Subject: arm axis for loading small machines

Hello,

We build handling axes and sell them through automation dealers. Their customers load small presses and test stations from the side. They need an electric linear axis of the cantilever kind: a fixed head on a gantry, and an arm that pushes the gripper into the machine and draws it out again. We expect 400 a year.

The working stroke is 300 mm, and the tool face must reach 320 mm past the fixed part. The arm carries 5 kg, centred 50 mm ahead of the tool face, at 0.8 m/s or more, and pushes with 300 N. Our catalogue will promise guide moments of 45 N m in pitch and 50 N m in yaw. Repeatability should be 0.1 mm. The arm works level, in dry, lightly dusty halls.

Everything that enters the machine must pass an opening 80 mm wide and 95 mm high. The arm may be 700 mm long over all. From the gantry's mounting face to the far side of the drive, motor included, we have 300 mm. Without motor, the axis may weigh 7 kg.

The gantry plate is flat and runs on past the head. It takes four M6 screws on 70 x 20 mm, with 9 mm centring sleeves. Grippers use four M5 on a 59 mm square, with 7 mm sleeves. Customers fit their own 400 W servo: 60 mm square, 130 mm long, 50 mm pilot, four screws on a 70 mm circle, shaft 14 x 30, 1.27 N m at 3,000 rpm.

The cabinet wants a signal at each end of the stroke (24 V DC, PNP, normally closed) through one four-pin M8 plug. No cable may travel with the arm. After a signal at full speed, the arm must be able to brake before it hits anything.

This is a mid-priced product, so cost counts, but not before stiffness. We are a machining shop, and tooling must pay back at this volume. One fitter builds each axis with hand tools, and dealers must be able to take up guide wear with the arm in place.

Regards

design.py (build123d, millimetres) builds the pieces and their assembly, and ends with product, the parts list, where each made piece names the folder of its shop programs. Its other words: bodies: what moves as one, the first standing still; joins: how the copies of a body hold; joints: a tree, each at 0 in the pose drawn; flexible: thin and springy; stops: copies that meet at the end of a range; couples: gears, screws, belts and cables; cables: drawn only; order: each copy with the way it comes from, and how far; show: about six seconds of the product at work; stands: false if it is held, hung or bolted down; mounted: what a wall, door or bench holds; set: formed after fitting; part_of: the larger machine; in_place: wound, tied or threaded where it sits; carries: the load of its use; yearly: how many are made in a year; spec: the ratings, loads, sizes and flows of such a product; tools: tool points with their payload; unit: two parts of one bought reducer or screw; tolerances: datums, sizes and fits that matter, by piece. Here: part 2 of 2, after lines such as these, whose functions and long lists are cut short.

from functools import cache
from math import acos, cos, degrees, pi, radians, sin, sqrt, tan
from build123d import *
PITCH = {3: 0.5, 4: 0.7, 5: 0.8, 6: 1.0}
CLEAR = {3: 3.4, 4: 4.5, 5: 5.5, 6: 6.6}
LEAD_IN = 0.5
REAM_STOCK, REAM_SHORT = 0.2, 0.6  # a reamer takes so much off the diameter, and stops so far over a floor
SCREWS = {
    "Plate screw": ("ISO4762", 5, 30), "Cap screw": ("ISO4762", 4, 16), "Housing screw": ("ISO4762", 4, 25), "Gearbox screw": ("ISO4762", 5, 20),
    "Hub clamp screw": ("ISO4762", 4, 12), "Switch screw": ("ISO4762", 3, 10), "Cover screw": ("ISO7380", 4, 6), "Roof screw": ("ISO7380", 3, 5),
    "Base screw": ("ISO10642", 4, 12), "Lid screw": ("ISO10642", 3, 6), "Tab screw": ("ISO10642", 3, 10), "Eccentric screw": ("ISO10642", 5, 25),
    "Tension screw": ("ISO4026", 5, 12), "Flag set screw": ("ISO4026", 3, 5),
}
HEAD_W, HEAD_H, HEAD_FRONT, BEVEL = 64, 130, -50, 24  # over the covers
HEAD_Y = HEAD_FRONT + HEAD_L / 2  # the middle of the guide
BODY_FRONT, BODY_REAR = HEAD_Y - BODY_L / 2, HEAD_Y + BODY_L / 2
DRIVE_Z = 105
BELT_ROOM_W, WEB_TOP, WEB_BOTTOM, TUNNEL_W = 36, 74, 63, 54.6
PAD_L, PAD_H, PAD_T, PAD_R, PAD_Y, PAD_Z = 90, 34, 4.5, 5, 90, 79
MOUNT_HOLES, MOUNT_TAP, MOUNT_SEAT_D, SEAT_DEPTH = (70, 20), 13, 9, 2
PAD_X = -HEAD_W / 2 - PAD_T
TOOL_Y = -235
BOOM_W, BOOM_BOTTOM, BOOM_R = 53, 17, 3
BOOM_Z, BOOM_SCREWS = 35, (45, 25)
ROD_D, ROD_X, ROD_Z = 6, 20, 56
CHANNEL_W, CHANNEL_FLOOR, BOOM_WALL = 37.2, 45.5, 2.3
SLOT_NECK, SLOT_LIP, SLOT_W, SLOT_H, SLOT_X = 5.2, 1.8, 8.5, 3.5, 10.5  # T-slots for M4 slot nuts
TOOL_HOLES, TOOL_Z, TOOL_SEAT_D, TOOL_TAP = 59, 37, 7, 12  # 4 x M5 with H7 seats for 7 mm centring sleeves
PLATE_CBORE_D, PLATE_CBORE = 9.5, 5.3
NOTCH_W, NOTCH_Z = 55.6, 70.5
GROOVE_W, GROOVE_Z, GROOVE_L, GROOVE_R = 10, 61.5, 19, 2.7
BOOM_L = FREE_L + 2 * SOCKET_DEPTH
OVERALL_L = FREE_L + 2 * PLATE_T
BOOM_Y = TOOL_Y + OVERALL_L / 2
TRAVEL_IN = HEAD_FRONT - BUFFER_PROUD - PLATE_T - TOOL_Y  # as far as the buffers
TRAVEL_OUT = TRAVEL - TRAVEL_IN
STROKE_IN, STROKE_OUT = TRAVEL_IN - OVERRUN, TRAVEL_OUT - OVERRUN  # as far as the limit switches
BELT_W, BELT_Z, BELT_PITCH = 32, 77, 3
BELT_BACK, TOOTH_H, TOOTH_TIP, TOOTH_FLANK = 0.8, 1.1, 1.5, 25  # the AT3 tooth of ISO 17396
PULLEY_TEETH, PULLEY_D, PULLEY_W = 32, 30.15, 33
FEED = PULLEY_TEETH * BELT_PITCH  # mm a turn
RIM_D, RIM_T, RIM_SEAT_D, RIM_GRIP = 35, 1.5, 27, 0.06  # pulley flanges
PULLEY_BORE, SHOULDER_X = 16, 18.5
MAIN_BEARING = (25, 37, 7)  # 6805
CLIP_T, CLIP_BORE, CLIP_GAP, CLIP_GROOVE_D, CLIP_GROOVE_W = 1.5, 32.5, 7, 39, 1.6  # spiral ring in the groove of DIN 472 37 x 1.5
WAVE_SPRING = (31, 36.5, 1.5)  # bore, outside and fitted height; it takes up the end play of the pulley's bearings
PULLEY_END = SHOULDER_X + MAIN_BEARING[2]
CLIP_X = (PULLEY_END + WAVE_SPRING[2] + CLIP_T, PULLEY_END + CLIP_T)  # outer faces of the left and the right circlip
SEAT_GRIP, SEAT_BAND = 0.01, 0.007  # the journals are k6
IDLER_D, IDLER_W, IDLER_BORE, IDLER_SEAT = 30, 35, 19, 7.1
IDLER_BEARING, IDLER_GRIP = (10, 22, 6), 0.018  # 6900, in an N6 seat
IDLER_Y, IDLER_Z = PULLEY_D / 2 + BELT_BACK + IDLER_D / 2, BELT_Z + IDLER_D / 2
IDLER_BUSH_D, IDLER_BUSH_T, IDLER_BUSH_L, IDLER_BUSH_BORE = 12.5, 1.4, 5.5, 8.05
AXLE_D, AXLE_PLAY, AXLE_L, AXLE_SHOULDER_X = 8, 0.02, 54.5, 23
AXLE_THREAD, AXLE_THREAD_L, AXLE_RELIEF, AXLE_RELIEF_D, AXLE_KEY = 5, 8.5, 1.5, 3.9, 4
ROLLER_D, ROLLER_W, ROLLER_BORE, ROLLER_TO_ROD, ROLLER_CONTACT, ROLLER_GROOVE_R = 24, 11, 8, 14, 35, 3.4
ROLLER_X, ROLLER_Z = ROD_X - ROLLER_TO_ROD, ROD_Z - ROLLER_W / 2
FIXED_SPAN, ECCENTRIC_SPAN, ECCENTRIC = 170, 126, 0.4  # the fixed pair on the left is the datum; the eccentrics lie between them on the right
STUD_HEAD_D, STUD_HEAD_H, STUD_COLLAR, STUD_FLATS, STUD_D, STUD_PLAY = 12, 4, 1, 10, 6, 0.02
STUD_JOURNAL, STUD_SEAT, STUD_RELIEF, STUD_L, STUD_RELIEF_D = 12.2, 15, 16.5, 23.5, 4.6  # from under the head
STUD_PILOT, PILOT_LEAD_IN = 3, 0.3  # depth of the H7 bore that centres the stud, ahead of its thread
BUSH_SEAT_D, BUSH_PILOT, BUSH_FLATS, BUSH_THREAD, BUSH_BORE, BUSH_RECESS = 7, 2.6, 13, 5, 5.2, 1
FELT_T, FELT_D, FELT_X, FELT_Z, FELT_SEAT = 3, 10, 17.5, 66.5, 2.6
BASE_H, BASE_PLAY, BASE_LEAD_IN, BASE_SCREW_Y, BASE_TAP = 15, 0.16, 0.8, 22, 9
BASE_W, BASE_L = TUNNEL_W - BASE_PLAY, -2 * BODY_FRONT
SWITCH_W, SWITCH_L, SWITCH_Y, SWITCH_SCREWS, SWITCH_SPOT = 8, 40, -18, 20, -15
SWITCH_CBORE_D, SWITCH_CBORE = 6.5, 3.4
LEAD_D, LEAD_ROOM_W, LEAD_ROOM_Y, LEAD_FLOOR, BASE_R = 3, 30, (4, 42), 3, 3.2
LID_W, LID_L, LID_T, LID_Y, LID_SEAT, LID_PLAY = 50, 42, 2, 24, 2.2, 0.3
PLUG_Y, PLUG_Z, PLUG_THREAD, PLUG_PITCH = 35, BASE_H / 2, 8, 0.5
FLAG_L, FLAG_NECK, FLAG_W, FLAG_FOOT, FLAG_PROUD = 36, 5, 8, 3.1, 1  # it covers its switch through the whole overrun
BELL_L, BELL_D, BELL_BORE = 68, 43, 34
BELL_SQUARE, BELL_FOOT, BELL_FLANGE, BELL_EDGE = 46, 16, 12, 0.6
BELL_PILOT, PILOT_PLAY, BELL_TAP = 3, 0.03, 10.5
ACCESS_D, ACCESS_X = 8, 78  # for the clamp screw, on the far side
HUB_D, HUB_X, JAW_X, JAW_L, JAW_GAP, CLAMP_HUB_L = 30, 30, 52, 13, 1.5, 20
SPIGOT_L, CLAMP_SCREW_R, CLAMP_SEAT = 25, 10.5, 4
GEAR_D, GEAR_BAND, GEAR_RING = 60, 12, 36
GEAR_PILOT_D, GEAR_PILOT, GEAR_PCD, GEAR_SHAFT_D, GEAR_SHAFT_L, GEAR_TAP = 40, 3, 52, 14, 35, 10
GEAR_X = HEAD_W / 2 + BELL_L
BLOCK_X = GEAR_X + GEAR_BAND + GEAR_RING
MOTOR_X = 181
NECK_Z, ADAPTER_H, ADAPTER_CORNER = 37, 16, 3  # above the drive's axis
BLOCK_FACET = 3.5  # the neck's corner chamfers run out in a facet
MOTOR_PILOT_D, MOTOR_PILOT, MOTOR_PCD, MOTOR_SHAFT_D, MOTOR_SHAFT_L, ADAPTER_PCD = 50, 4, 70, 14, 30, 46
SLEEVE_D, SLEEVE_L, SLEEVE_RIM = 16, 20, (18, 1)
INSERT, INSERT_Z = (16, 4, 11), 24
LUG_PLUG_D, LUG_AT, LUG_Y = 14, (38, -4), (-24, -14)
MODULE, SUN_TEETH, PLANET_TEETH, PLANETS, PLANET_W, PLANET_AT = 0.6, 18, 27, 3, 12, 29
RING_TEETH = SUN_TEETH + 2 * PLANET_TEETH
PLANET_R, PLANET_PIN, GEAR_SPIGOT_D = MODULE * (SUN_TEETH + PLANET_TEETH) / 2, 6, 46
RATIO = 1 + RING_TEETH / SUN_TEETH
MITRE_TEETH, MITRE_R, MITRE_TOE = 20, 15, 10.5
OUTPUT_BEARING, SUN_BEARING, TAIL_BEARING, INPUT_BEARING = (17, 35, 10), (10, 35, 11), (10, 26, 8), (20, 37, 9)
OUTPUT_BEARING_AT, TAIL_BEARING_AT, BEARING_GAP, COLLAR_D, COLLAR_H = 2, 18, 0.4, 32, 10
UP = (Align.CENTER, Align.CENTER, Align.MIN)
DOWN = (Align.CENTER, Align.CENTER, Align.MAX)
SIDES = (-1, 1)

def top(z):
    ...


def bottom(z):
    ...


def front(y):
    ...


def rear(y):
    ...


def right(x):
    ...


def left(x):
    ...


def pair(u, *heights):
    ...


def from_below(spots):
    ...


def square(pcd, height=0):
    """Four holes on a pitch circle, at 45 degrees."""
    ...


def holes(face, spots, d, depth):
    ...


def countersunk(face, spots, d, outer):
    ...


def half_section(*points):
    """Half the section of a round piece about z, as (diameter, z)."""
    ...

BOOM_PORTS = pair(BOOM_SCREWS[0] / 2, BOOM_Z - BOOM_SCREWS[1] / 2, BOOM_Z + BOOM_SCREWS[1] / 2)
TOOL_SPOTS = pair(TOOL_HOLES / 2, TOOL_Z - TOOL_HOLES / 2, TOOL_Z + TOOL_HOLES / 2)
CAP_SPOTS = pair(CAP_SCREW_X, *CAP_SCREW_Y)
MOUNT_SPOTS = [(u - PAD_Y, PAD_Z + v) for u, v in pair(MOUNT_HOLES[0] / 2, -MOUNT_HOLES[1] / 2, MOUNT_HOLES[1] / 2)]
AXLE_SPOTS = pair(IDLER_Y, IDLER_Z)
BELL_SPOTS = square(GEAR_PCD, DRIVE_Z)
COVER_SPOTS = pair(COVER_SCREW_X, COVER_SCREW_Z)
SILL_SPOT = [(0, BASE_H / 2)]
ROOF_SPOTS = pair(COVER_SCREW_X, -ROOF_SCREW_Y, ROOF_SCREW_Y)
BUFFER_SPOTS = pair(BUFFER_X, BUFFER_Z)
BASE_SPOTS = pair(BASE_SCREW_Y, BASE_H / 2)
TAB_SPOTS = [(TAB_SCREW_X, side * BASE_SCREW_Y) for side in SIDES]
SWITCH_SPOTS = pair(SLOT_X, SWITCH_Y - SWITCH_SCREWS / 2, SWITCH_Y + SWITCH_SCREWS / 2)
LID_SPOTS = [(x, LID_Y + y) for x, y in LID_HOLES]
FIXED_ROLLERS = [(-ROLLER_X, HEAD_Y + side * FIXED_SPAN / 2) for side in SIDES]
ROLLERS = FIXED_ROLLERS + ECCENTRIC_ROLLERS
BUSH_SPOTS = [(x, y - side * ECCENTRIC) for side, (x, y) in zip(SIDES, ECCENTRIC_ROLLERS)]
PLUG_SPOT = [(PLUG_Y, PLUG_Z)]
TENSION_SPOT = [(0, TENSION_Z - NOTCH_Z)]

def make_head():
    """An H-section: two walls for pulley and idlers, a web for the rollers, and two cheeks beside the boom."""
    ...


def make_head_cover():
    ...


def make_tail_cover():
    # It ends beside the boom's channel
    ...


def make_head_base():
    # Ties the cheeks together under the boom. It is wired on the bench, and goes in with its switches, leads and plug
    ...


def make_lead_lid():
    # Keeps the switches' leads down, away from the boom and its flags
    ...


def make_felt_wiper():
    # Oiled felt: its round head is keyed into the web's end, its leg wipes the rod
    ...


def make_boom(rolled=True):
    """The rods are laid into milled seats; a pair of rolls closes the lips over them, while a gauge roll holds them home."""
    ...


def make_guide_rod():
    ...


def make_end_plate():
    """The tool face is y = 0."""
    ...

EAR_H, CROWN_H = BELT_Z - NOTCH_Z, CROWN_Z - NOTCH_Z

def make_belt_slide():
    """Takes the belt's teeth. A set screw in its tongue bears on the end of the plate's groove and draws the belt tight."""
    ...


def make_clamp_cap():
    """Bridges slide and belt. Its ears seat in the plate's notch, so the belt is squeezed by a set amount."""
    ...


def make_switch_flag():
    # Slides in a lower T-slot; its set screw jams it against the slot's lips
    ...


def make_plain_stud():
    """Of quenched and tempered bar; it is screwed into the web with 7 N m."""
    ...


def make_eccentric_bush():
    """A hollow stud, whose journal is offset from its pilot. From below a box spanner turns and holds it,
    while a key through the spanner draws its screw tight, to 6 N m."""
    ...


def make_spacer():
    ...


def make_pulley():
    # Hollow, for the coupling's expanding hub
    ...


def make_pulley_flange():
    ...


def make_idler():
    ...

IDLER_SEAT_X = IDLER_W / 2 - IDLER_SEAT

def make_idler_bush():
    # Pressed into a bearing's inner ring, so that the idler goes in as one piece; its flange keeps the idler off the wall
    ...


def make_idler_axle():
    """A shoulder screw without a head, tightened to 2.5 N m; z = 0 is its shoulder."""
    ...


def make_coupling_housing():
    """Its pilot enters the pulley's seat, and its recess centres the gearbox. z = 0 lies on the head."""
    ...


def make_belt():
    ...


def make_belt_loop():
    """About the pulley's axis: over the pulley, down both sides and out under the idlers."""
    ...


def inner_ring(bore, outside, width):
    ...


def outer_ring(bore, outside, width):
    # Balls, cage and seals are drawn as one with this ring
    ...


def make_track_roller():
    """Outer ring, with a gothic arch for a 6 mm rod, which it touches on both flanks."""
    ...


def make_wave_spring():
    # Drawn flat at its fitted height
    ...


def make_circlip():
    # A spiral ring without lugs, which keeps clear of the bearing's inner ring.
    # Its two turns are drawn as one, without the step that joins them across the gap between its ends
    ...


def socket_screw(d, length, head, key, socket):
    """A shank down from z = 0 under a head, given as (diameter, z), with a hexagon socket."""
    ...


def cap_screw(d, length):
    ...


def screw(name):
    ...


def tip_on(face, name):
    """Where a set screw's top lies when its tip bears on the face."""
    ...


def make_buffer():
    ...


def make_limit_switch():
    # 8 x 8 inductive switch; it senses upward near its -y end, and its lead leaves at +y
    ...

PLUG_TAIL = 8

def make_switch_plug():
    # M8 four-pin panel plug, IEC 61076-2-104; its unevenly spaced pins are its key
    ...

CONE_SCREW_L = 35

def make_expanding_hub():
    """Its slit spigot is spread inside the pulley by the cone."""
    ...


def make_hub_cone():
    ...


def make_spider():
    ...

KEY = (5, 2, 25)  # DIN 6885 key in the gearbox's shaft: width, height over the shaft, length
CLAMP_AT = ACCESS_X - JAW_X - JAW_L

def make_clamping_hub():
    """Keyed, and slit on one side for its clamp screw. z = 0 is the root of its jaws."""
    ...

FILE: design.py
# ---------------------------------------------------------------- Bought: right-angle planetary gearbox
def gear_outline(teeth, addendum=1.0, dedendum=1.25, backlash=0.08):
    """Involute teeth of the planetary stage; one points along +x."""
    pitch = MODULE * teeth / 2
    base = pitch * cos(radians(20))

    def flank(r, side, k):
        pressure = acos(min(base / r, 1))
        half = (pi * MODULE / 2 - backlash) / 2 / pitch + tan(radians(20)) - radians(20) - tan(pressure) + pressure
        return r * cos(2 * pi * k / teeth + side * half), r * sin(2 * pi * k / teeth + side * half)

    root, tip = pitch - dedendum * MODULE, pitch + addendum * MODULE
    with BuildLine() as tooth:
        ThreePointArc(*[flank(r, -1, 0) for r in (root, pitch, tip)])
        Line(flank(tip, -1, 0), flank(tip, 1, 0))
        ThreePointArc(*[flank(r, 1, 0) for r in (tip, pitch, root)])
        Line(flank(root, 1, 0), flank(root, -1, 1))
    with BuildSketch() as outline:
        make_face([at * edge for at in PolarLocations(0, teeth) for edge in tooth.edges()])
    return outline.sketch


def mitre_sections(way, phase):
    # Toe and heel of a 1:1 bevel gear whose apex is the origin. Straight flanks
    flank = [(MITRE_R - 2.2, 1.4), (MITRE_R, 0.98), (MITRE_R + 1.6, 0.35)]
    tooth = [(r, -w) for r, w in flank] + [(r, w) for r, w in reversed(flank)]
    sections = []
    for distance in (MITRE_TOE, MITRE_R):
        with BuildSketch(top(way * distance)) as section:
            Polygon(*[tuple(Vector(p).rotate(Axis.Z, (k + phase) * 360 / MITRE_TEETH) * (distance / MITRE_R))[:2] for k in range(MITRE_TEETH) for p in tooth], align=None)
        sections.append(section.sketch)
    return sections


OUTPUT_END = OUTPUT_BEARING_AT + 2 * OUTPUT_BEARING[2] + BEARING_GAP
SEAL_D = 30


def make_gearbox_flange():
    """The bright band. z = 0 is the output face."""
    with BuildPart() as flange:
        revolve(half_section((SEAL_D, -GEAR_PILOT), (GEAR_PILOT_D - 1, -GEAR_PILOT), (GEAR_PILOT_D - 0.02, 0.5 - GEAR_PILOT), (GEAR_PILOT_D - 0.02, 0), (GEAR_D, 0), (GEAR_D, GEAR_BAND),
                             (GEAR_SPIGOT_D, GEAR_BAND), (GEAR_SPIGOT_D, OUTPUT_END), (OUTPUT_BEARING[1], OUTPUT_END), (OUTPUT_BEARING[1], OUTPUT_BEARING_AT), (SEAL_D, OUTPUT_BEARING_AT)), Axis.Z)
        holes(bottom(0), square(GEAR_PCD), 5, GEAR_TAP)
    return flange.part


def make_gearbox_seal():
    lip = OUTPUT_BEARING[0]
    with BuildPart() as seal:
        revolve(half_section((lip + 1, 0), (SEAL_D + 0.3, 0), (SEAL_D + 0.3, 4), (SEAL_D - 2, 4), (SEAL_D - 2, 1.2), (lip + 3, 1.2), (lip + 2, 3.5), (lip - 0.6, 3)), Axis.Z)
    return seal.part


def make_gearbox_ring():
    with BuildPart() as ring:
        with Locations(top(GEAR_BAND)):
            Cylinder(GEAR_D / 2, GEAR_RING, align=UP)
        extrude(top(GEAR_BAND) * gear_outline(RING_TEETH, 1.25, 0.85, -0.08), amount=GEAR_RING, mode=Mode.SUBTRACT)
        holes(bottom(GEAR_BAND), [(0, 0)], GEAR_SPIGOT_D, PLANET_AT - 1 - GEAR_BAND)
        holes(top(GEAR_BAND + GEAR_RING), [(0, 0)], GEAR_SPIGOT_D, GEAR_BAND + GEAR_RING - PLANET_AT - PLANET_W - 1)
    return ring.part


def make_gearbox_carrier():
    """Output shaft with its key, and the cage that carries the planets."""
    seat, cage, near, far = OUTPUT_BEARING[0], 2 * PLANET_R + 11, PLANET_AT - 0.1, PLANET_AT + PLANET_W + 0.1
    with BuildPart() as carrier:
        revolve(half_section((0, -GEAR_SHAFT_L), (GEAR_SHAFT_D - 1, -GEAR_SHAFT_L), (GEAR_SHAFT_D, 0.5 - GEAR_SHAFT_L), (GEAR_SHAFT_D, -GEAR_PILOT - 2), (seat, -GEAR_PILOT - 2),
                             (seat, OUTPUT_END), (seat + 4, OUTPUT_END), (seat + 4, OUTPUT_END + 1), (cage, OUTPUT_END + 1), (cage, near), (0, near)), Axis.Z)
        with BuildSketch(left(-GEAR_SHAFT_D / 2 - KEY[1])):
            with Locations((0, 2.5 + KEY[2] / 2 - GEAR_SHAFT_L)):
                SlotOverall(KEY[2], KEY[0], rotation=90)
        extrude(amount=-KEY[0])
        with Locations(top(near)), PolarLocations(PLANET_R, PLANETS):
            Cylinder(PLANET_PIN / 2, far - near, align=UP)
        with BuildSketch(top(far)):
            Circle(cage / 2)
            Circle(7, mode=Mode.SUBTRACT)
        extrude(amount=2.4)
    return carrier.part


def make_gearbox_planet():
    # Its needle rollers are left out
    with BuildPart() as planet:
        extrude(gear_outline(PLANET_TEETH), amount=PLANET_W)
        Hole(PLANET_PIN / 2 + 0.02)
    return planet.part


SUN_BEARING_AT = BLOCK_X - 2 - MOTOR_X


def make_gearbox_sun_shaft():
    """Sun and bevel wheel on one shaft; the origin is the bevel pair's apex."""
    sun, seat, shoulder = GEAR_X + PLANET_AT + 0.3 - MOTOR_X, SUN_BEARING[0], SUN_BEARING_AT + SUN_BEARING[2]
    with BuildPart() as shaft:
        extrude(top(sun) * gear_outline(SUN_TEETH), amount=PLANET_W)
        revolve(half_section((0, sun + PLANET_W), (seat, sun + PLANET_W), (seat, shoulder), (17, shoulder), (17, -MITRE_R), (13, -MITRE_R), (13, TAIL_BEARING_AT), (seat, TAIL_BEARING_AT),
                             (seat, TAIL_BEARING_AT + TAIL_BEARING[2]), (0, TAIL_BEARING_AT + TAIL_BEARING[2])), Axis.Z)
        loft(mitre_sections(-1, 0), ruled=True)
    return shaft.part


INPUT_BEARING_AT = NECK_Z - 2 * INPUT_BEARING[2] - BEARING_GAP
COLLAR_TOP = NECK_Z + 1 + COLLAR_H
COLLAR_SCREW = (11.5, COLLAR_TOP - COLLAR_H / 2)
MOTOR_FACE = NECK_Z + ADAPTER_H


def make_gearbox_input_shaft():
    """Bevel pinion and hollow shaft; two screws draw its slit collar onto the motor's shaft."""
    seat, collar, floor = INPUT_BEARING[0], COLLAR_TOP - COLLAR_H, MOTOR_FACE - MOTOR_SHAFT_L - 1
    with BuildPart() as shaft:
        loft(mitre_sections(1, 0.5), ruled=True)
        revolve(half_section((0, MITRE_R), (seat + 3, MITRE_R), (seat + 3, INPUT_BEARING_AT), (seat, INPUT_BEARING_AT), (seat, collar), (COLLAR_D, collar), (COLLAR_D, COLLAR_TOP),
                             (SLEEVE_RIM[0], COLLAR_TOP), (SLEEVE_RIM[0], COLLAR_TOP - SLEEVE_RIM[1]), (SLEEVE_D, COLLAR_TOP - SLEEVE_RIM[1]), (SLEEVE_D, floor), (0, floor)), Axis.Z)
        with Locations(top(NECK_Z)):
            Box(COLLAR_D, 1.2, COLLAR_H + 1, align=UP, mode=Mode.SUBTRACT)
        for face in (front(-COLLAR_D / 2), rear(COLLAR_D / 2)):
            holes(face, [COLLAR_SCREW], 7.4, COLLAR_D / 2 - CLAMP_SEAT)
            holes(face, [COLLAR_SCREW], CLEAR[4], COLLAR_D / 2)
            holes(face, [COLLAR_SCREW], 4, COLLAR_D)
    return shaft.part


def make_gearbox_sleeve():
    """Slit; it suits the hollow shaft to the motor's."""
    with BuildPart() as sleeve:
        Cylinder(SLEEVE_D / 2, SLEEVE_L, align=DOWN)
        Cylinder(SLEEVE_RIM[0] / 2, SLEEVE_RIM[1], align=DOWN)
        Hole(MOTOR_SHAFT_D / 2)
        Box(SLEEVE_D, 1.2, SLEEVE_L, align=(Align.MIN, Align.CENTER, Align.MAX), mode=Mode.SUBTRACT)
    return sleeve.part


def motor_square():
    with BuildSketch() as outline:
        Rectangle(GEAR_D, GEAR_D)
        chamfer(outline.vertices(), ADAPTER_CORNER)
    return outline.sketch


ADAPTER_SPOTS = square(ADAPTER_PCD)


def make_gearbox_angle_housing():
    """The origin is the bevel pair's apex."""
    half, face = GEAR_D / 2, BLOCK_X - MOTOR_X
    with BuildPart() as block:
        with Locations(((face + half) / 2, 0, 0)):
            Box(half - face, GEAR_D, GEAR_D)
        chamfer(block.edges().filter_by(Axis.X).group_by(Axis.Z)[0], 1.5)
        extrude(top(half) * motor_square(), amount=NECK_Z - half)
        for side in SIDES:
            with BuildSketch(right(face), mode=Mode.PRIVATE) as facet:
                Polygon((side * half, half), (side * (half - BLOCK_FACET), half), (side * half, half - BLOCK_FACET), align=None)
            loft([facet.sketch.face(), Vertex(ADAPTER_CORNER - half, side * half, half)], mode=Mode.SUBTRACT)
        with Locations(left(face)):
            Cylinder(GEAR_SPIGOT_D / 2, 4, align=UP)
        with BuildSketch(front(LUG_Y[0])):
            with Locations(LUG_AT):
                Circle(LUG_PLUG_D / 2 - 1)
            Polygon((half - 1, LUG_AT[1]), (LUG_AT[0] + 5, LUG_AT[1]), (LUG_AT[0] + 1, 7), (half + 2.5, INSERT_Z - 3), (half - 1, INSERT_Z), align=None)
        extrude(amount=LUG_Y[0] - LUG_Y[1])
        holes(front(LUG_Y[0]), [LUG_AT], 6, 7)
        holes(left(face - 4), [(0, 0)], SUN_BEARING[1], TAIL_BEARING_AT - face + 4)
        holes(left(TAIL_BEARING_AT), [(0, 0)], TAIL_BEARING[1], TAIL_BEARING[2])
        holes(left(TAIL_BEARING_AT + TAIL_BEARING[2]), [(0, 0)], 20, 1)
        holes(top(NECK_Z), [(0, 0)], INPUT_BEARING[1], NECK_Z - INPUT_BEARING_AT)
        holes(top(NECK_Z), [(0, 0)], INPUT_BEARING[1] - 3, NECK_Z)
        holes(top(NECK_Z), ADAPTER_SPOTS, 4, 10)
        with Locations((half, -half, INSERT_Z)):
            Box(*INSERT, align=(Align.MAX, Align.MIN, Align.MIN), mode=Mode.SUBTRACT)
    return block.part


ADAPTER_SEAT = 6


def make_gearbox_motor_adapter():
    with BuildPart() as adapter:
        extrude(motor_square(), amount=ADAPTER_H)
        holes(top(ADAPTER_H), [(0, 0)], MOTOR_PILOT_D, MOTOR_PILOT)
        countersunk(top(ADAPTER_H), [(0, 0)], MOTOR_PILOT_D, MOTOR_PILOT_D + 2 * LEAD_IN)
        holes(top(ADAPTER_H), [(0, 0)], COLLAR_D + 3, ADAPTER_H)
        holes(top(ADAPTER_H), square(MOTOR_PCD), 5, 12)
        holes(top(ADAPTER_H), ADAPTER_SPOTS, CLEAR[4], ADAPTER_H)
        holes(top(ADAPTER_H), ADAPTER_SPOTS, 7.6, ADAPTER_H - ADAPTER_SEAT)
        holes(rear(GEAR_D / 2), [(COLLAR_SCREW[0], COLLAR_SCREW[1] - NECK_Z)], 6, GEAR_D / 2)  # for the key
    return adapter.part


def make_gearbox_insert():
    with BuildPart() as insert:
        Box(*INSERT, align=(Align.MAX, Align.MIN, Align.MIN))
    return insert.part


def make_gearbox_plug():
    return socket_screw(6, 6, [(6, 0), (LUG_PLUG_D, 0), (LUG_PLUG_D, 2.2), (LUG_PLUG_D - 1.6, 3)], 5, 2.5)


# ---------------------------------------------------------------- Places
def on(face, spots):
    return [face.location * Pos(*spot) for spot in spots]


def along_drive(x, y=0, z=DRIVE_Z):
    """A round piece whose z points to +x."""
    return Pos(x, y, z) * Rot(0, 90, 0)


TURNED = Rot(0, 0, 180)
ENDS = [Pos(0, TOOL_Y), Pos(0, TOOL_Y + OVERALL_L) * TURNED]
HALVES = [Pos(), TURNED]
HEAD_ENDS = [Pos(), Pos(0, 2 * HEAD_Y) * TURNED]
APEX = Pos(MOTOR_X, 0, DRIVE_Z)
PLANET_PLACES = [along_drive(GEAR_X + PLANET_AT) * Rot(0, 0, k * 360 / PLANETS) * Pos(PLANET_R, 0) for k in range(PLANETS)]
PULLEY_SEATS = [along_drive(-PULLEY_END), along_drive(SHOULDER_X)]
FELT_BACK = BODY_FRONT + (FELT_T + FELT_SEAT) / 2  # the cover squeezes the felt into its seat
IDLER_SEATS = [along_drive(x, y, z) for y, z in AXLE_SPOTS for x in (-IDLER_SEAT_X - IDLER_BEARING[2], IDLER_SEAT_X)]
OUTPUT_SEATS = [along_drive(GEAR_X + OUTPUT_BEARING_AT + k * (OUTPUT_BEARING[2] + BEARING_GAP)) for k in range(2)]
INPUT_SEATS = [APEX * Pos(0, 0, INPUT_BEARING_AT + k * (INPUT_BEARING[2] + BEARING_GAP)) for k in range(2)]
# Each flag reaches its switch at the end of the stroke, an overrun before the plate meets the buffers
SENSED_Y = SWITCH_Y + SWITCH_SPOT
FLAGS = [(-SLOT_X, SENSED_Y - STROKE_IN - FLAG_L / 2), (SLOT_X, SENSED_Y + STROKE_OUT + FLAG_L / 2)]

if __name__ == "__main__":
    felt, plate, slide, cap, rod, flag = make_felt_wiper(), make_end_plate(), make_belt_slide(), make_clamp_cap(), make_guide_rod(), make_switch_flag()
    stud, bush, spacer, roller, idler_bush = make_plain_stud(), make_eccentric_bush(), make_spacer(), make_track_roller(), make_idler_bush()
    rim, idler, axle, circlip, buffer, switch, planet = make_pulley_flange(), make_idler(), make_idler_axle(), make_circlip(), make_buffer(), make_limit_switch(), make_gearbox_planet()
    assembly = Compound(children=[
        make_head(),  # Head-1
        make_head_base(),  # Head base-1
        make_head_cover(),  # Head cover-1
        HEAD_ENDS[1] * make_tail_cover(),  # Tail cover-1
        *[end * at * screw("Cover screw") for end, spots in zip(HEAD_ENDS, (COVER_SPOTS + SILL_SPOT, COVER_SPOTS)) for at in on(front(HEAD_FRONT), spots)],  # Cover screw
        *[at * screw("Roof screw") for at in on(top(HEAD_H), ROOF_SPOTS)],  # Roof screw
        *[at * screw("Base screw") for at in on(right(HEAD_W / 2), BASE_SPOTS)],  # Base screw
        *[at * screw("Tab screw") for at in on(bottom(0), from_below(TAB_SPOTS))],  # Tab screw
        *[end * at * buffer for end in HEAD_ENDS for at in on(front(BODY_FRONT), BUFFER_SPOTS)],  # Buffer
        *[end * face.location * Pos(FELT_X, FELT_Z) * felt for end in HEAD_ENDS for face in (front(FELT_BACK), rear(FELT_BACK - FELT_T))],  # Felt wiper
        *[at * switch for at in on(top(BASE_H - SWITCH_W), pair(SLOT_X, SWITCH_Y))],  # Limit switch
        *[at * screw("Switch screw") for at in on(bottom(SWITCH_CBORE), from_below(SWITCH_SPOTS))],  # Switch screw
        on(right(BASE_W / 2), PLUG_SPOT)[0] * make_switch_plug(),  # Switch plug-1
        Pos(0, LID_Y, BASE_H - LID_SEAT) * make_lead_lid(),  # Lead lid-1
        *[at * screw("Lid screw") for at in on(top(BASE_H - LID_SEAT + LID_T), LID_SPOTS)],  # Lid screw
        *[at * stud for at in on(top(ROLLER_Z), FIXED_ROLLERS)],  # Plain stud
        *[at * Rot(0, 0, side * 90) * bush for side, at in zip(SIDES, on(top(ROLLER_Z), BUSH_SPOTS))],  # Eccentric bush
        *[at * screw("Eccentric screw") for at in on(bottom(ROLLER_Z - STUD_HEAD_H + BUSH_RECESS), from_below(BUSH_SPOTS))],  # Eccentric screw
        *[at * inner_ring(ROLLER_BORE, ROLLER_D, ROLLER_W) for at in on(top(ROLLER_Z), ROLLERS)],  # Track roller inner ring
        *[at * roller for at in on(top(ROLLER_Z), ROLLERS)],  # Track roller
        *[at * spacer for at in on(top(ROLLER_Z + ROLLER_W), ROLLERS)],  # Spacer
        along_drive(0) * make_pulley(),  # Pulley-1
        *[half * along_drive(-PULLEY_W / 2 - RIM_T) * rim for half in HALVES],  # Pulley flange
        *[at * inner_ring(*MAIN_BEARING) for at in PULLEY_SEATS],  # Pulley bearing inner ring
        *[at * outer_ring(*MAIN_BEARING) for at in PULLEY_SEATS],  # Pulley bearing outer ring
        along_drive(-PULLEY_END - WAVE_SPRING[2]) * make_wave_spring(),  # Wave spring-1
        *[half * along_drive(-x) * circlip for half, x in zip(HALVES, CLIP_X)],  # Circlip
        *[along_drive(0, y, z) * idler for y, z in AXLE_SPOTS],  # Idler
        *[at * inner_ring(*IDLER_BEARING) for at in IDLER_SEATS],  # Idler bearing inner ring
        *[at * outer_ring(*IDLER_BEARING) for at in IDLER_SEATS],  # Idler bearing outer ring
        *[Pos(0, y, z) * Rot(0, side * 90, 0) * Pos(0, 0, IDLER_SEAT_X + IDLER_BEARING[2]) * idler_bush for y, z in AXLE_SPOTS for side in SIDES],  # Idler bush
        *[along_drive(AXLE_SHOULDER_X, y, z) * axle for y, z in AXLE_SPOTS],  # Idler axle
        Pos(0, BOOM_Y) * make_boom(),  # Boom-1
        *[at * rod for at in on(front(BOOM_Y), pair(ROD_X, ROD_Z))],  # Guide rod
        *[at * flag for at in on(top(BOOM_BOTTOM + SLOT_LIP), FLAGS)],  # Switch flag
        *[at * screw("Flag set screw") for at in on(tip_on(bottom(BOOM_BOTTOM + SLOT_LIP + SLOT_H), "Flag set screw"), from_below(FLAGS))],  # Flag set screw
        *[end * plate for end in ENDS],  # End plate
        *[end * at * screw("Plate screw") for end in ENDS for at in on(front(PLATE_CBORE), BOOM_PORTS)],  # Plate screw
        *[end * Pos(0, 0, NOTCH_Z) * slide for end in ENDS],  # Belt slide
        *[end * Pos(0, 0, NOTCH_Z) * at * screw("Tension screw") for end in ENDS for at in on(tip_on(front(GROOVE_L), "Tension screw"), TENSION_SPOT)],  # Tension screw
        *[end * Pos(0, 0, NOTCH_Z) * cap for end in ENDS],  # Clamp cap
        *[end * at * screw("Cap screw") for end in ENDS for at in on(top(NOTCH_Z + EAR_H), CAP_SPOTS)],  # Cap screw
        Pos(0, BOOM_Y, BELT_Z - BELT_BACK) * make_belt(),  # Belt-1
        Pos(0, 0, DRIVE_Z) * make_belt_loop(),  # Belt loop-1
        along_drive(0) * make_expanding_hub(),  # Expanding hub-1
        along_drive(PULLEY_END - SPIGOT_L) * make_hub_cone(),  # Hub cone-1
        along_drive(PULLEY_END - SPIGOT_L + CONE_SCREW_L) * cap_screw(6, CONE_SCREW_L),  # Cone screw-1
        along_drive(JAW_X + JAW_GAP) * make_spider(),  # Coupling spider-1
        along_drive(JAW_X + JAW_L) * make_clamping_hub(),  # Clamping hub-1
        on(rear(CLAMP_SEAT), [(-ACCESS_X, DRIVE_Z - CLAMP_SCREW_R)])[0] * screw("Hub clamp screw"),  # Hub clamp screw-1
        along_drive(HEAD_W / 2) * make_coupling_housing(),  # Coupling housing-1
        *[at * screw("Housing screw") for at in on(right(HEAD_W / 2 + BELL_FOOT), BELL_SPOTS)],  # Housing screw
        *[at * screw("Gearbox screw") for at in on(left(GEAR_X - BELL_FLANGE), BELL_SPOTS)],  # Gearbox screw
        along_drive(GEAR_X) * make_gearbox_flange(),  # Gearbox flange-1
        along_drive(GEAR_X - GEAR_PILOT + 0.5) * make_gearbox_seal(),  # Gearbox seal-1
        along_drive(GEAR_X) * make_gearbox_ring(),  # Gearbox ring gear-1
        along_drive(GEAR_X) * make_gearbox_carrier(),  # Gearbox carrier-1
        *[at * planet for at in PLANET_PLACES],  # Gearbox planet
        along_drive(MOTOR_X) * make_gearbox_sun_shaft(),  # Gearbox sun shaft-1
        APEX * make_gearbox_input_shaft(),  # Gearbox input shaft-1
        APEX * Pos(0, 0, COLLAR_TOP) * make_gearbox_sleeve(),  # Gearbox sleeve-1
        *[APEX * half * on(front(-CLAMP_SEAT), [COLLAR_SCREW])[0] * cap_screw(4, 12) for half in HALVES],  # Gearbox collar screw
        *[at * inner_ring(*OUTPUT_BEARING) for at in OUTPUT_SEATS],  # Gearbox output bearing inner ring
        *[at * outer_ring(*OUTPUT_BEARING) for at in OUTPUT_SEATS],  # Gearbox output bearing outer ring
        along_drive(MOTOR_X + SUN_BEARING_AT) * inner_ring(*SUN_BEARING),  # Gearbox sun bearing inner ring-1
        along_drive(MOTOR_X + SUN_BEARING_AT) * outer_ring(*SUN_BEARING),  # Gearbox sun bearing outer ring-1
        along_drive(MOTOR_X + TAIL_BEARING_AT) * inner_ring(*TAIL_BEARING),  # Gearbox tail bearing inner ring-1
        along_drive(MOTOR_X + TAIL_BEARING_AT) * outer_ring(*TAIL_BEARING),  # Gearbox tail bearing outer ring-1
        *[at * inner_ring(*INPUT_BEARING) for at in INPUT_SEATS],  # Gearbox input bearing inner ring
        *[at * outer_ring(*INPUT_BEARING) for at in INPUT_SEATS],  # Gearbox input bearing outer ring
        APEX * make_gearbox_angle_housing(),  # Gearbox angle housing-1
        APEX * Pos(0, 0, NECK_Z) * make_gearbox_motor_adapter(),  # Gearbox motor adapter-1
        *[APEX * at * cap_screw(4, 14) for at in on(top(NECK_Z + ADAPTER_SEAT), ADAPTER_SPOTS)],  # Gearbox adapter screw
        APEX * Pos(GEAR_D / 2, -GEAR_D / 2, INSERT_Z) * make_gearbox_insert(),  # Gearbox insert-1
        APEX * on(front(LUG_Y[0]), [LUG_AT])[0] * make_gearbox_plug(),  # Gearbox plug-1
    ])


# ---------------------------------------------------------------- Product
def copies(name, *numbers):
    return [f"{name}-{n}" for n in numbers]


def made(folder, material, finish):
    return {"folder": folder, "material": material, "finish": finish}


def catalogue(name):
    return {"bought": name, "finish": "blackened steel" if name.startswith("ISO4026") else "zinc steel"}


def gearbox(material, finish, grams, **more):
    return {"bought": "right-angle planetary gearbox, size 60, 5:1, 16 N m", "material": material, "finish": finish, "grams": grams, **more}


def thread(male, d, start, end, pitch=None):
    return {"male": male, "d": d, "pitch": pitch or PITCH[d], "from": list(start), "to": list(end)}


def hinge(name, at, axis, carrier="head"):
    return {"name": name, "type": "hinge", "on": carrier, "moves": name, "at": list(at), "axis": list(axis)}


def put(names, way=None, travel=None):
    return {"put": names, "from": list(way), "travel": travel} if way else {"put": names}


def drawing(datums, *features):
    return {"general": "ISO 2768-mK", "datums": [list(at) for at in datums], "features": list(features)}


def fit(at, d, size, **more):
    return {"at": list(at), "d": d, "size": size, **more}


def place(at, band):
    return {"at": list(at), "place": band}


def bearing(name, n):
    return [f"{name} bearing inner ring-{n}", f"{name} bearing outer ring-{n}"]


def between_flanges(name, travel):
    """Screws that are laid in from the side, between the coupling housing's flanges."""
    return [{"put": [f"{name}-{n}"], "path": [[travel, 0, 0], [0, 0, 20 if z > DRIVE_Z else -20]]} for n, (_, z) in enumerate(BELL_SPOTS, 1)]


PAYLOAD, FEED_FORCE = 5, 300  # kg, N
# At full stroke the payload 50 ahead of the tool face (25 N m), the boom (3) and the feed force (12) pitch the guide by 40 N m.
# The rated pitch moment puts 190 N axially on an outer roller, the rated yaw 400 N radially; a roller may carry 1300 N.
PITCH_MOMENT, YAW_MOMENT = 45, 50  # N m about the middle of the guide
ALU, HARD_COAT = "aluminium 6061-T6", "#665f52 anodised"
BELT = {"bought": "toothed belt 32 AT3 (3 mm pitch), polyurethane with steel cords, one open length of 681", "material": "TPU", "finish": "#e6e6e0 plastic"}
ROLLER = {"bought": "track roller bearing LFR 50/8-6, 8 x 24 x 11, for a 6 mm rod", "material": "bearing steel 100Cr6", "finish": "steel"}
EXPANDING = "jaw coupling size 14, expanding clamp hub 16"
STEEL = "case-hardening steel 16MnCr5"
X, Y, Z = (1, 0, 0), (0, 1, 0), (0, 0, 1)
NX, NY, NZ = (-1, 0, 0), (0, -1, 0), (0, 0, -1)
GEARBOX_BEARINGS = {"output": (2, 12, 27), "sun": (1, 13, 39), "tail": (1, 5, 14), "input": (2, 12, 25)}  # count, grams of the inner and the outer ring
GEARBOX = [*copies("Gearbox planet", 1, 2, 3), *copies("Gearbox collar screw", 1, 2), *copies("Gearbox adapter screw", 1, 2, 3, 4),
           *[f"Gearbox {part}-1" for part in ("flange", "seal", "ring gear", "carrier", "sun shaft", "input shaft", "sleeve", "angle housing", "motor adapter", "insert", "plug")],
           *[f"Gearbox {seat} bearing {ring} ring-{n + 1}" for seat, (count, *_) in GEARBOX_BEARINGS.items() for ring in ("inner", "outer") for n in range(count)]]
LEAD_Z = BASE_H - SWITCH_W / 2
LEAD_Y = SWITCH_Y + SWITCH_L / 2

product = {
    "name": "Cantilever belt axis (linear robot axis) with right-angle gearbox",
    "yearly": 400,
    "pieces": {
        "Head": {**made("head", ALU, HARD_COAT),
                 "threads": [*[thread(False, STUD_D, (x, y, WEB_BOTTOM + STUD_PILOT), (x, y, WEB_TOP)) for x, y in FIXED_ROLLERS],
                             *[thread(False, BUSH_THREAD, (x, y, WEB_BOTTOM + BUSH_PILOT + REAM_SHORT), (x, y, WEB_TOP)) for x, y in BUSH_SPOTS],
                             *[thread(False, AXLE_THREAD, (AXLE_SHOULDER_X, y, z), (HEAD_W / 2, y, z)) for y, z in AXLE_SPOTS]]},
        "Head base": made("head_base", ALU, HARD_COAT),
        "Lead lid": made("lead_lid", "aluminium 5052-H32", "aluminium"),
        "Head cover": made("head_cover", "aluminium 5052-H32", HARD_COAT),
        "Tail cover": made("tail_cover", "aluminium 5052-H32", HARD_COAT),
        "Boom": {**made("boom", "aluminium 6063-T6", "#8a867c anodised"), "set": True},
        "Guide rod": made("guide_rod", "hardened shaft steel", "steel"),
        "End plate": made("end_plate", ALU, HARD_COAT),
        "Belt slide": made("belt_slide", ALU, HARD_COAT),
        "Clamp cap": made("clamp_cap", ALU, HARD_COAT),
        "Switch flag": made("switch_flag", "stainless steel 430", "stainless steel"),
        "Plain stud": {**made("plain_stud", "alloy steel 42CrMo4", "blackened steel"), "threads": [thread(True, STUD_D, (0, 0, STUD_RELIEF), (0, 0, STUD_L))]},
        "Eccentric bush": made("eccentric_bush", "free-cutting steel 11SMnPb30", "blackened steel"),
        "Spacer": made("spacer", "free-cutting steel 11SMnPb30", "blackened steel"),
        "Pulley": made("pulley", ALU, "#55524a anodised"),
        "Pulley flange": made("pulley_flange", "free-cutting steel 11SMnPb30", "zinc steel"),
        "Idler": made("idler", ALU, "#c8c9cb anodised"),
        "Idler bush": made("idler_bush", "free-cutting steel 11SMnPb30", "blackened steel"),
        "Idler axle": {**made("idler_axle", "stainless steel 303", "stainless steel"), "threads": [thread(True, AXLE_THREAD, (0, 0, AXLE_RELIEF), (0, 0, AXLE_THREAD_L))]},
        "Coupling housing": made("coupling_housing", ALU, "#1c1b1b anodised"),
        "Felt wiper": made("felt_wiper", "felt", "felt"),
        "Belt": {**BELT, "grams": 44},
        "Belt loop": {**BELT, "grams": 5},
        "Buffer": {"bought": "push-in buffer 7.5 x 7.5, polyurethane 75 Shore A", "material": "TPU", "finish": "#2a3a7c plastic", "grams": 0.5},
        "Track roller": {**ROLLER, "grams": 19},
        "Track roller inner ring": {**ROLLER, "grams": 6},
        "Pulley bearing inner ring": {"bought": "BEARING 6805-2RS"},
        "Pulley bearing outer ring": {"bought": "BEARING 6805-2RS"},
        "Idler bearing inner ring": {"bought": "BEARING 6900-2RS"},
        "Idler bearing outer ring": {"bought": "BEARING 6900-2RS"},
        "Wave spring": {"bought": "wave spring washer for 37 mm bearings, 36.5 x 31 x 0.4, free height 3, 80 N at 1.5", "material": "spring steel", "finish": "blackened steel", "grams": 1},
        "Circlip": {"bought": "spiral circlip without lugs, two turns, for the groove of DIN 472 37 x 1.5, radial wall 3.25", "material": "spring steel", "finish": "blackened steel", "grams": 4.2, "flexible": True},
        **{name: catalogue(f"{standard} M{d}x{length}") for name, (standard, d, length) in SCREWS.items()},
        "Limit switch": {"bought": "inductive limit switch 8 x 8 x 40, 24 V DC 10 mA, PNP, normally closed, range 3 mm", "material": "brass C360", "finish": "nickel", "grams": 15,
                         "threads": [thread(False, 3, (0, side * SWITCH_SCREWS / 2, 0), (0, side * SWITCH_SCREWS / 2, SWITCH_W)) for side in SIDES]},
        "Switch plug": {"bought": "M8 panel plug connector, 4 pins, 30 V 4 A, with pigtails", "material": "brass C360", "finish": "nickel", "grams": 5,
                        "threads": [thread(True, PLUG_THREAD, (0, 0, 0), (0, 0, -PLUG_TAIL), PLUG_PITCH)]},
        "Expanding hub": {"bought": EXPANDING, "material": "aluminium 7075-T6", "finish": "aluminium", "grams": 54},
        "Hub cone": {"bought": EXPANDING, "material": "stainless steel 303", "finish": "stainless steel", "grams": 7},
        "Cone screw": {"bought": EXPANDING, "material": "bolt steel 23MnB4", "finish": "blackened steel", "grams": 10},
        "Coupling spider": {"bought": "jaw coupling spider size 14, polyurethane 98 Shore A, 12.5 N m", "material": "TPU", "finish": "red plastic", "grams": 5},
        "Clamping hub": {"bought": "jaw coupling size 14, clamping hub, bore 14 with keyway", "material": "aluminium 7075-T6", "finish": "aluminium", "grams": 31,
                         "threads": [thread(False, 4, (CLAMP_SCREW_R, -0.6, CLAMP_AT), (CLAMP_SCREW_R, -10, CLAMP_AT))]},
        "Gearbox flange": gearbox("steel C45", "steel", 260, threads=[thread(False, 5, (u, v, 0), (u, v, GEAR_TAP)) for u, v in square(GEAR_PCD)]),
        "Gearbox seal": gearbox("rubber NBR", "black rubber", 3),
        "Gearbox ring gear": gearbox("alloy steel 42CrMo4", "#34302e paint", 345),
        "Gearbox carrier": gearbox(STEEL, "steel", 165),
        "Gearbox planet": gearbox(STEEL, "steel", 17),
        "Gearbox sun shaft": gearbox(STEEL, "steel", 92),
        "Gearbox input shaft": gearbox(STEEL, "steel", 88),
        "Gearbox sleeve": gearbox("brass C360", "brass", 8),
        "Gearbox collar screw": gearbox("bolt steel 23MnB4", "blackened steel", 2),
        "Gearbox adapter screw": gearbox("bolt steel 23MnB4", "blackened steel", 2),
        "Gearbox angle housing": gearbox(ALU, "aluminium", 470),
        "Gearbox motor adapter": gearbox(ALU, "aluminium", 95, threads=[thread(False, 5, (u, v, ADAPTER_H), (u, v, ADAPTER_H - 12)) for u, v in square(MOTOR_PCD)]),
        "Gearbox insert": gearbox("PA6", "black plastic", 1),
        "Gearbox plug": gearbox("steel C45", "#6a6a6a paint", 4),
        **{f"Gearbox {seat} bearing {ring} ring": gearbox("bearing steel 100Cr6", "steel", grams)
           for seat, (_, *masses) in GEARBOX_BEARINGS.items() for ring, grams in zip(("inner", "outer"), masses)},
    },

    "bodies": {
        "head": ["Head-1"],
        "boom": ["Boom-1", "Belt-1", *copies("Plate screw", *range(1, 9)), *copies("Cap screw", *range(1, 9)),
                 *[c for name in ("Guide rod", "Switch flag", "Flag set screw", "End plate", "Belt slide", "Tension screw", "Clamp cap") for c in copies(name, 1, 2)]],
        "pulley": ["Pulley-1", *copies("Pulley flange", 1, 2), *copies("Pulley bearing inner ring", 1, 2), "Expanding hub-1", "Hub cone-1", "Cone screw-1", "Coupling spider-1",
                   "Clamping hub-1", "Hub clamp screw-1", "Gearbox carrier-1", *copies("Gearbox output bearing inner ring", 1, 2)],
        **{f"idler {n}": [f"Idler-{n}", *copies("Idler bearing outer ring", 2 * n - 1, 2 * n)] for n in (1, 2)},
        **{f"roller {n}": [f"Track roller-{n}"] for n in (1, 2, 3, 4)},
        **{f"planet {n}": [f"Gearbox planet-{n}"] for n in (1, 2, 3)},
        "sun": ["Gearbox sun shaft-1", "Gearbox sun bearing inner ring-1", "Gearbox tail bearing inner ring-1"],
        "input": ["Gearbox input shaft-1", "Gearbox sleeve-1", *copies("Gearbox collar screw", 1, 2), *copies("Gearbox input bearing inner ring", 1, 2)],
    },
    "joins": [
        *[[f"Guide rod-{n}", "Boom-1", "crimp"] for n in (1, 2)],
        *[[f"Pulley flange-{n}", "Pulley-1", "press"] for n in (1, 2)],
        *[[f"Pulley bearing inner ring-{n}", "Pulley-1", "press"] for n in (1, 2)],
        *[[f"Idler bearing outer ring-{n}", f"Idler-{(n + 1) // 2}", "press"] for n in (1, 2, 3, 4)],
        *[[f"Idler bush-{n}", f"Idler bearing inner ring-{n}", "press"] for n in (1, 2, 3, 4)],
        *[[f"Buffer-{n}", "Head-1", "press"] for n in (1, 2, 3, 4)],
        ["Expanding hub-1", "Pulley-1", "clamp"],
        ["Clamping hub-1", "Gearbox carrier-1", "clamp"],  # and keyed
    ],
    "joints": [
        {"name": "stroke", "type": "slide", "on": "head", "moves": "boom", "at": [0, HEAD_Y, ROD_Z], "axis": list(NY), "range": [-TRAVEL_IN, TRAVEL_OUT]},
        hinge("pulley", (0, 0, DRIVE_Z), X),
        *[hinge(f"idler {n}", (0, y, z), X) for n, (y, z) in enumerate(AXLE_SPOTS, 1)],
        *[hinge(f"roller {n}", (x, y, ROD_Z), Z) for n, (x, y) in enumerate(ROLLERS, 1)],
        *[hinge(f"planet {n}", at.position + Vector(PLANET_W / 2, 0, 0), X, "pulley") for n, at in enumerate(PLANET_PLACES, 1)],
        hinge("sun", (MOTOR_X, 0, DRIVE_Z), X),
        hinge("input", (MOTOR_X, 0, DRIVE_Z + NECK_Z), Z),
    ],
    "stops": [{"joint": "stroke", "at": -TRAVEL_IN, "between": ["End plate-1", "Buffer-1"]}, {"joint": "stroke", "at": TRAVEL_OUT, "between": ["End plate-2", "Buffer-3"]}],
    "couples": [
        # The belt is open, not a closed loop: "Belt" and "Belt loop" are one length, clamped at both plates
        {"follows": "pulley", "drive": "stroke", "ratio": 360 / FEED, "between": ["Pulley-1", "Belt-1"], "belt": "Belt loop-1"},
        *[{"follows": f"idler {n}", "drive": "stroke", "between": [f"Idler-{n}", "Belt-1"], "friction": True} for n in (1, 2)],
        *[{"follows": f"roller {n}", "drive": "stroke", "between": [f"Track roller-{n}", f"Guide rod-{(n + 1) // 2}"], "friction": True} for n in (1, 2, 3, 4)],
        {"follows": "sun", "drive": "pulley", "ratio": RATIO, "between": ["Gearbox sun shaft-1", "Gearbox carrier-1"], "unit": True},
        *[{"follows": f"planet {n}", "drive": "pulley", "ratio": -RING_TEETH / PLANET_TEETH, "between": [f"Gearbox planet-{n}", "Gearbox carrier-1"], "unit": True} for n in (1, 2, 3)],
        {"follows": "input", "drive": "sun", "ratio": 1, "between": ["Gearbox input shaft-1", "Gearbox sun shaft-1"], "unit": True},
    ],
    # No motor is fitted, so the axis has no drive of its own; servo drive, brake output and stop circuit are in the machine's cabinet.
    # The servo drive must limit the feed force to 300 N. Upright, the motor needs a brake: the belt and the gearbox run back.
    # 3000 rpm is 0.96 m/s. From there 300 N stop boom, payload and the drive's inertia (14 kg in all) in 22 mm, within the overrun,
    # but the controls have under 4 ms to react. The servo drive must therefore hold the arm to 0.8 m/s until a test allows more.
    # Supply: 24 V DC PELV, 0.05 A, fused in that cabinet, on the switch plug's pin 1 (+24 V) and pin 3 (0 V).
    # Limit switch 1 (boom in) answers on pin 4, limit switch 2 (boom out) on pin 2; each has one lead of 3 x 0.14 mm2.
    # The leads are spliced to the plug's pigtails under the lid; they are drawn as running on to the plug
    "cables": [{"d": LEAD_D, "finish": "black rubber",
                "through": [["head", [side * SLOT_X, LEAD_Y, LEAD_Z], list(Y)], ["head", [side * 7.5 - 3, PLUG_Y - 15, (LEAD_Z + PLUG_Z) / 2], list(Y)],
                            *[["head", [x, PLUG_Y - side * 1.6, PLUG_Z], list(X)] for x in (LEAD_ROOM_W / 2, BASE_W / 2 - PLUG_TAIL)]]} for side in SIDES],
    "order": [
        # The rods are laid in under the open lips, which are then rolled shut
        {"group": "boom", "steps": [put(["Boom-1"]), put(["Guide rod-1"], (1, 0, 1), 15), put(["Guide rod-2"], (-1, 0, 1), 15),
                                    put(["Switch flag-1"], NY, 60), put(["Switch flag-2"], Y, 225), put(copies("Flag set screw", 1, 2), NZ, 10)]},
        {"group": "pulley", "steps": [put(["Pulley-1"]), put(["Pulley flange-1"], NX, 12), put(["Pulley flange-2"], X, 12)]},
        *[{"group": f"idler bearing {n}", "steps": [put(bearing("Idler", n)), put([f"Idler bush-{n}"], NX if n % 2 else X, 8)]} for n in (1, 2, 3, 4)],
        *[{"group": f"idler {n}", "steps": [put([f"Idler-{n}"]), put([f"@idler bearing {2 * n - 1}"], NX, 12), put([f"@idler bearing {2 * n}"], X, 12)]} for n in (1, 2)],
        *[{"group": f"roller {n}", "steps": [put([axle]), put([f"Track roller inner ring-{n}", f"Track roller-{n}"], Z, 25), put([f"Spacer-{n}"], Z, 15)]}
          for n, axle in enumerate(copies("Plain stud", 1, 2) + copies("Eccentric bush", 1, 2), 1)],
        {"group": "base", "steps": [put(["Head base-1"]), put(copies("Limit switch", 1, 2), Z, 12), put(copies("Switch screw", 1, 2, 3, 4), NZ, 16),
                                    put(["Switch plug-1"], X, 10), put(["Lead lid-1"], Z, 5), put(copies("Lid screw", 1, 2), Z, 8)]},
        {"group": "drive", "steps": [put(GEARBOX), put(["Clamping hub-1"], NX, 25), put(["Hub clamp screw-1"], Y, 25)]},
        # The fixed studs are tightened at once. The eccentrics' screws stay finger tight, with the eccentrics open, until the boom is in
        put(["Head-1"]), *[put([f"@roller {n}"], NZ, 80) for n in (1, 2, 3, 4)], put(copies("Eccentric screw", 1, 2), NZ, 75),
        put(["@boom"], NY, 420),
        put(["@pulley"], X, 60),
        put(bearing("Pulley", 2), X, 16), put(["Circlip-2"], X, 10),
        put(bearing("Pulley", 1), NX, 16), put(["Wave spring-1"], NX, 10), put(["Circlip-1"], NX, 10),
        put(["@idler 1"], NY, 40), put(["Idler axle-1"], NX, 66), put(["@idler 2"], Y, 135), put(["Idler axle-2"], NX, 66),
        put(["@base"], NZ, 20), put(copies("Tab screw", 1, 2), NZ, 12), put(copies("Base screw", 1, 2), X, 14),
        {"put": ["Belt-1", "Belt loop-1"], "in_place": "threaded"},
        # Each end of the belt is lifted over its slide. The front slide is clamped flush with the tool face;
        # the rear cap's screws stay loose until its slide has drawn the belt to 300 N
        *[step for n, way, cover, screws in ((1, NY, "Head cover-1", (1, 2, 3)), (2, Y, "Tail cover-1", (4, 5))) for step in (
            put(copies("Felt wiper", 2 * n - 1, 2 * n), way, 10), put(copies("Buffer", 2 * n - 1, 2 * n), way, 10),
            put([cover], way, 400), put(copies("Cover screw", *screws), way, 8), put(copies("Roof screw", 2 * n - 1, 2 * n), Z, 8),
            put([f"End plate-{n}"], way, 32), put(copies("Plate screw", *range(4 * n - 3, 4 * n + 1)), way, 38), put([f"Belt slide-{n}"], way, 26), put([f"Clamp cap-{n}"], Z, 10),
            put(copies("Cap screw", *range(4 * n - 3, 4 * n + 1)), Z, 18), put([f"Tension screw-{n}"], way, 20))],
        put(["Expanding hub-1", "Hub cone-1", "Cone screw-1"], X, 35), put(["Coupling spider-1"], X, 14),
        put(["Coupling housing-1"], X, 40), *between_flanges("Housing screw", 26),  # a straight driver passes through the round flange's holes
        put(["@drive"], X, 50), *between_flanges("Gearbox screw", -21),  # these take an angled key
    ],
    "show": [{"move": {"stroke": 3 - STROKE_IN}, "seconds": 1.3}, {"move": {"stroke": STROKE_OUT - 3}, "seconds": 2}, {"move": {"stroke": 3 - STROKE_IN}, "seconds": 1.7}, {"move": {"stroke": 0}, "seconds": 1}],
    "tools": [{"on": "End plate-1", "at": [0, TOOL_Y, TOOL_Z], "payload_kg": PAYLOAD}],
    "carries": [{"on": ["End plate-1"], "newtons": 10 * PAYLOAD}],
    "tolerances": {
        "Head": drawing([(PAD_X, PAD_Y, PAD_Z), (0, HEAD_Y, WEB_BOTTOM)],
                        *[fit((side * (PULLEY_END - 3), 0, DRIVE_Z), MAIN_BEARING[1], "H7") for side in SIDES],
                        *[fit((PAD_X + 1, -u, z), MOUNT_SEAT_D, "H7", position=0.06) for u, z in MOUNT_SPOTS],
                        *[fit((x, y, WEB_BOTTOM + STUD_PILOT / 2), STUD_D, "H7", position=0.06) for x, y in FIXED_ROLLERS],
                        *[fit((x, y, WEB_BOTTOM + BUSH_PILOT / 2), BUSH_SEAT_D, "H7") for x, y in BUSH_SPOTS],
                        *[fit((x, y, z), AXLE_D, "H7") for y, z in AXLE_SPOTS for x in (-BELT_ROOM_W / 2 - 5, AXLE_SHOULDER_X - 3)],
                        *[place((side * TUNNEL_W / 2, 0, 2 * BASE_H), 0.03) for side in SIDES],
                        *[place((side * BELT_ROOM_W / 2, HEAD_Y, IDLER_Z), 0.05) for side in SIDES],
                        *[place((side * x, 0, DRIVE_Z + CLIP_GROOVE_D / 2 - 0.5), 0.1) for side, x in zip(SIDES, CLIP_X)]),
        "Head base": drawing([(-BASE_W / 2, 0, BASE_H / 2), (0, 0, 0)], place((BASE_W / 2, 0, BASE_H / 2), 0.04)),
        # The left seat is the boom's datum; what counts is that the right one runs parallel to it
        "Boom": drawing([(-ROD_X - ROD_D / 2, 0, ROD_Z), (0, -BOOM_L / 2, CHANNEL_FLOOR - BOOM_WALL / 2)], {"at": [ROD_X, 0, ROD_Z], "d": ROD_D, "position": 0.06}),
        "Pulley": drawing([(0, MAIN_BEARING[0] / 2 + 0.4, SHOULDER_X), (0, PULLEY_BORE / 2, 0)],
                          *[fit((0, 0, side * (PULLEY_END - 3)), MAIN_BEARING[0] + SEAT_GRIP, [-SEAT_BAND, SEAT_BAND]) for side in SIDES],
                          *[fit((0, 0, side * (PULLEY_W + RIM_T) / 2), RIM_SEAT_D + RIM_GRIP, "js7") for side in SIDES],
                          fit((0, 0, 0), PULLEY_BORE, "H7"), place((0, MAIN_BEARING[0] / 2 + 0.4, -SHOULDER_X), 0.05)),
        "Pulley flange": drawing([(RIM_SEAT_D / 2 + 1, 0, RIM_T)], fit((0, 0, RIM_T / 2), RIM_SEAT_D, "H7")),
        "Idler": drawing([(0, IDLER_BORE / 2 + 0.5, IDLER_SEAT_X), (0, IDLER_D / 2, 0)], place((0, IDLER_BORE / 2 + 0.5, -IDLER_SEAT_X), 0.05),
                         *[fit((0, 0, side * (IDLER_W / 2 - 4)), IDLER_BEARING[1] - IDLER_GRIP, [-SEAT_BAND, SEAT_BAND]) for side in SIDES]),
        "Idler bush": drawing([(IDLER_BUSH_D / 2 - 0.5, 0, 0)], fit((0, 0, -IDLER_BUSH_L / 2), IDLER_BEARING[0] + SEAT_GRIP, [-SEAT_BAND, SEAT_BAND]),
                              fit((0, 0, -IDLER_BUSH_L / 2), IDLER_BUSH_BORE, "H8"), place((IDLER_BUSH_D / 2 - 1, 0, IDLER_BUSH_T), 0.04)),
        "Idler axle": drawing([(AXLE_D / 2 - 1, 0, 0)], fit((0, 0, -AXLE_L / 2), AXLE_D - AXLE_PLAY, "js7")),
        "Plain stud": drawing([(STUD_HEAD_D / 2 - 1, 0, 0)], fit((0, 0, ROLLER_W / 2), ROLLER_BORE - STUD_PLAY, "js7"), fit((0, 0, STUD_SEAT - 1), STUD_D - STUD_PLAY, "js7")),
        "Eccentric bush": drawing([(0, STUD_HEAD_D / 2 - 1, 0)], fit((ECCENTRIC, 0, ROLLER_W / 2), ROLLER_BORE - STUD_PLAY, "js7"), fit((0, 0, STUD_SEAT - 1), BUSH_SEAT_D - STUD_PLAY, "js7")),
        "Coupling housing": drawing([(BELL_SQUARE / 2 - 2, 0, 0), (0, (MAIN_BEARING[1] - PILOT_PLAY) / 2, -1)], fit((0, 0, -1), MAIN_BEARING[1] - PILOT_PLAY, "js7"),
                                    fit((0, 0, BELL_L - 2), GEAR_PILOT_D, "H7", position=0.03)),
        "End plate": drawing([(0, 0, BOOM_Z)], *[fit((x, 1, z), TOOL_SEAT_D, "H7", position=0.06) for x, z in TOOL_SPOTS]),
    },
    "stands": False, "mounted": ["Head-1"], "part_of": "pick-and-place gantry",
    "spec": {
        "grams": 5400,
        "volts": 24, "ip": 20,  # the volts are the limit switches' supply
        # The guide's rated moments stand as forces at the tool face
        "loads": [{"on": "End plate-1", "newtons": FEED_FORCE, "way": list(Y), "at": [0, TOOL_Y, TOOL_Z]},
                  *[{"on": "End plate-1", "newtons": round(1000 * moment / (HEAD_Y - TOOL_Y)), "way": list(way), "at": [0, TOOL_Y, TOOL_Z]} for moment, way in ((PITCH_MOMENT, NZ), (YAW_MOMENT, X))],
                  {"joint": "pulley", "newton_metres": round(FEED_FORCE * FEED / 2000 / pi, 1)}],
        "mates": [["Gearbox motor adapter-1", "PCD 70"]],
    },
}
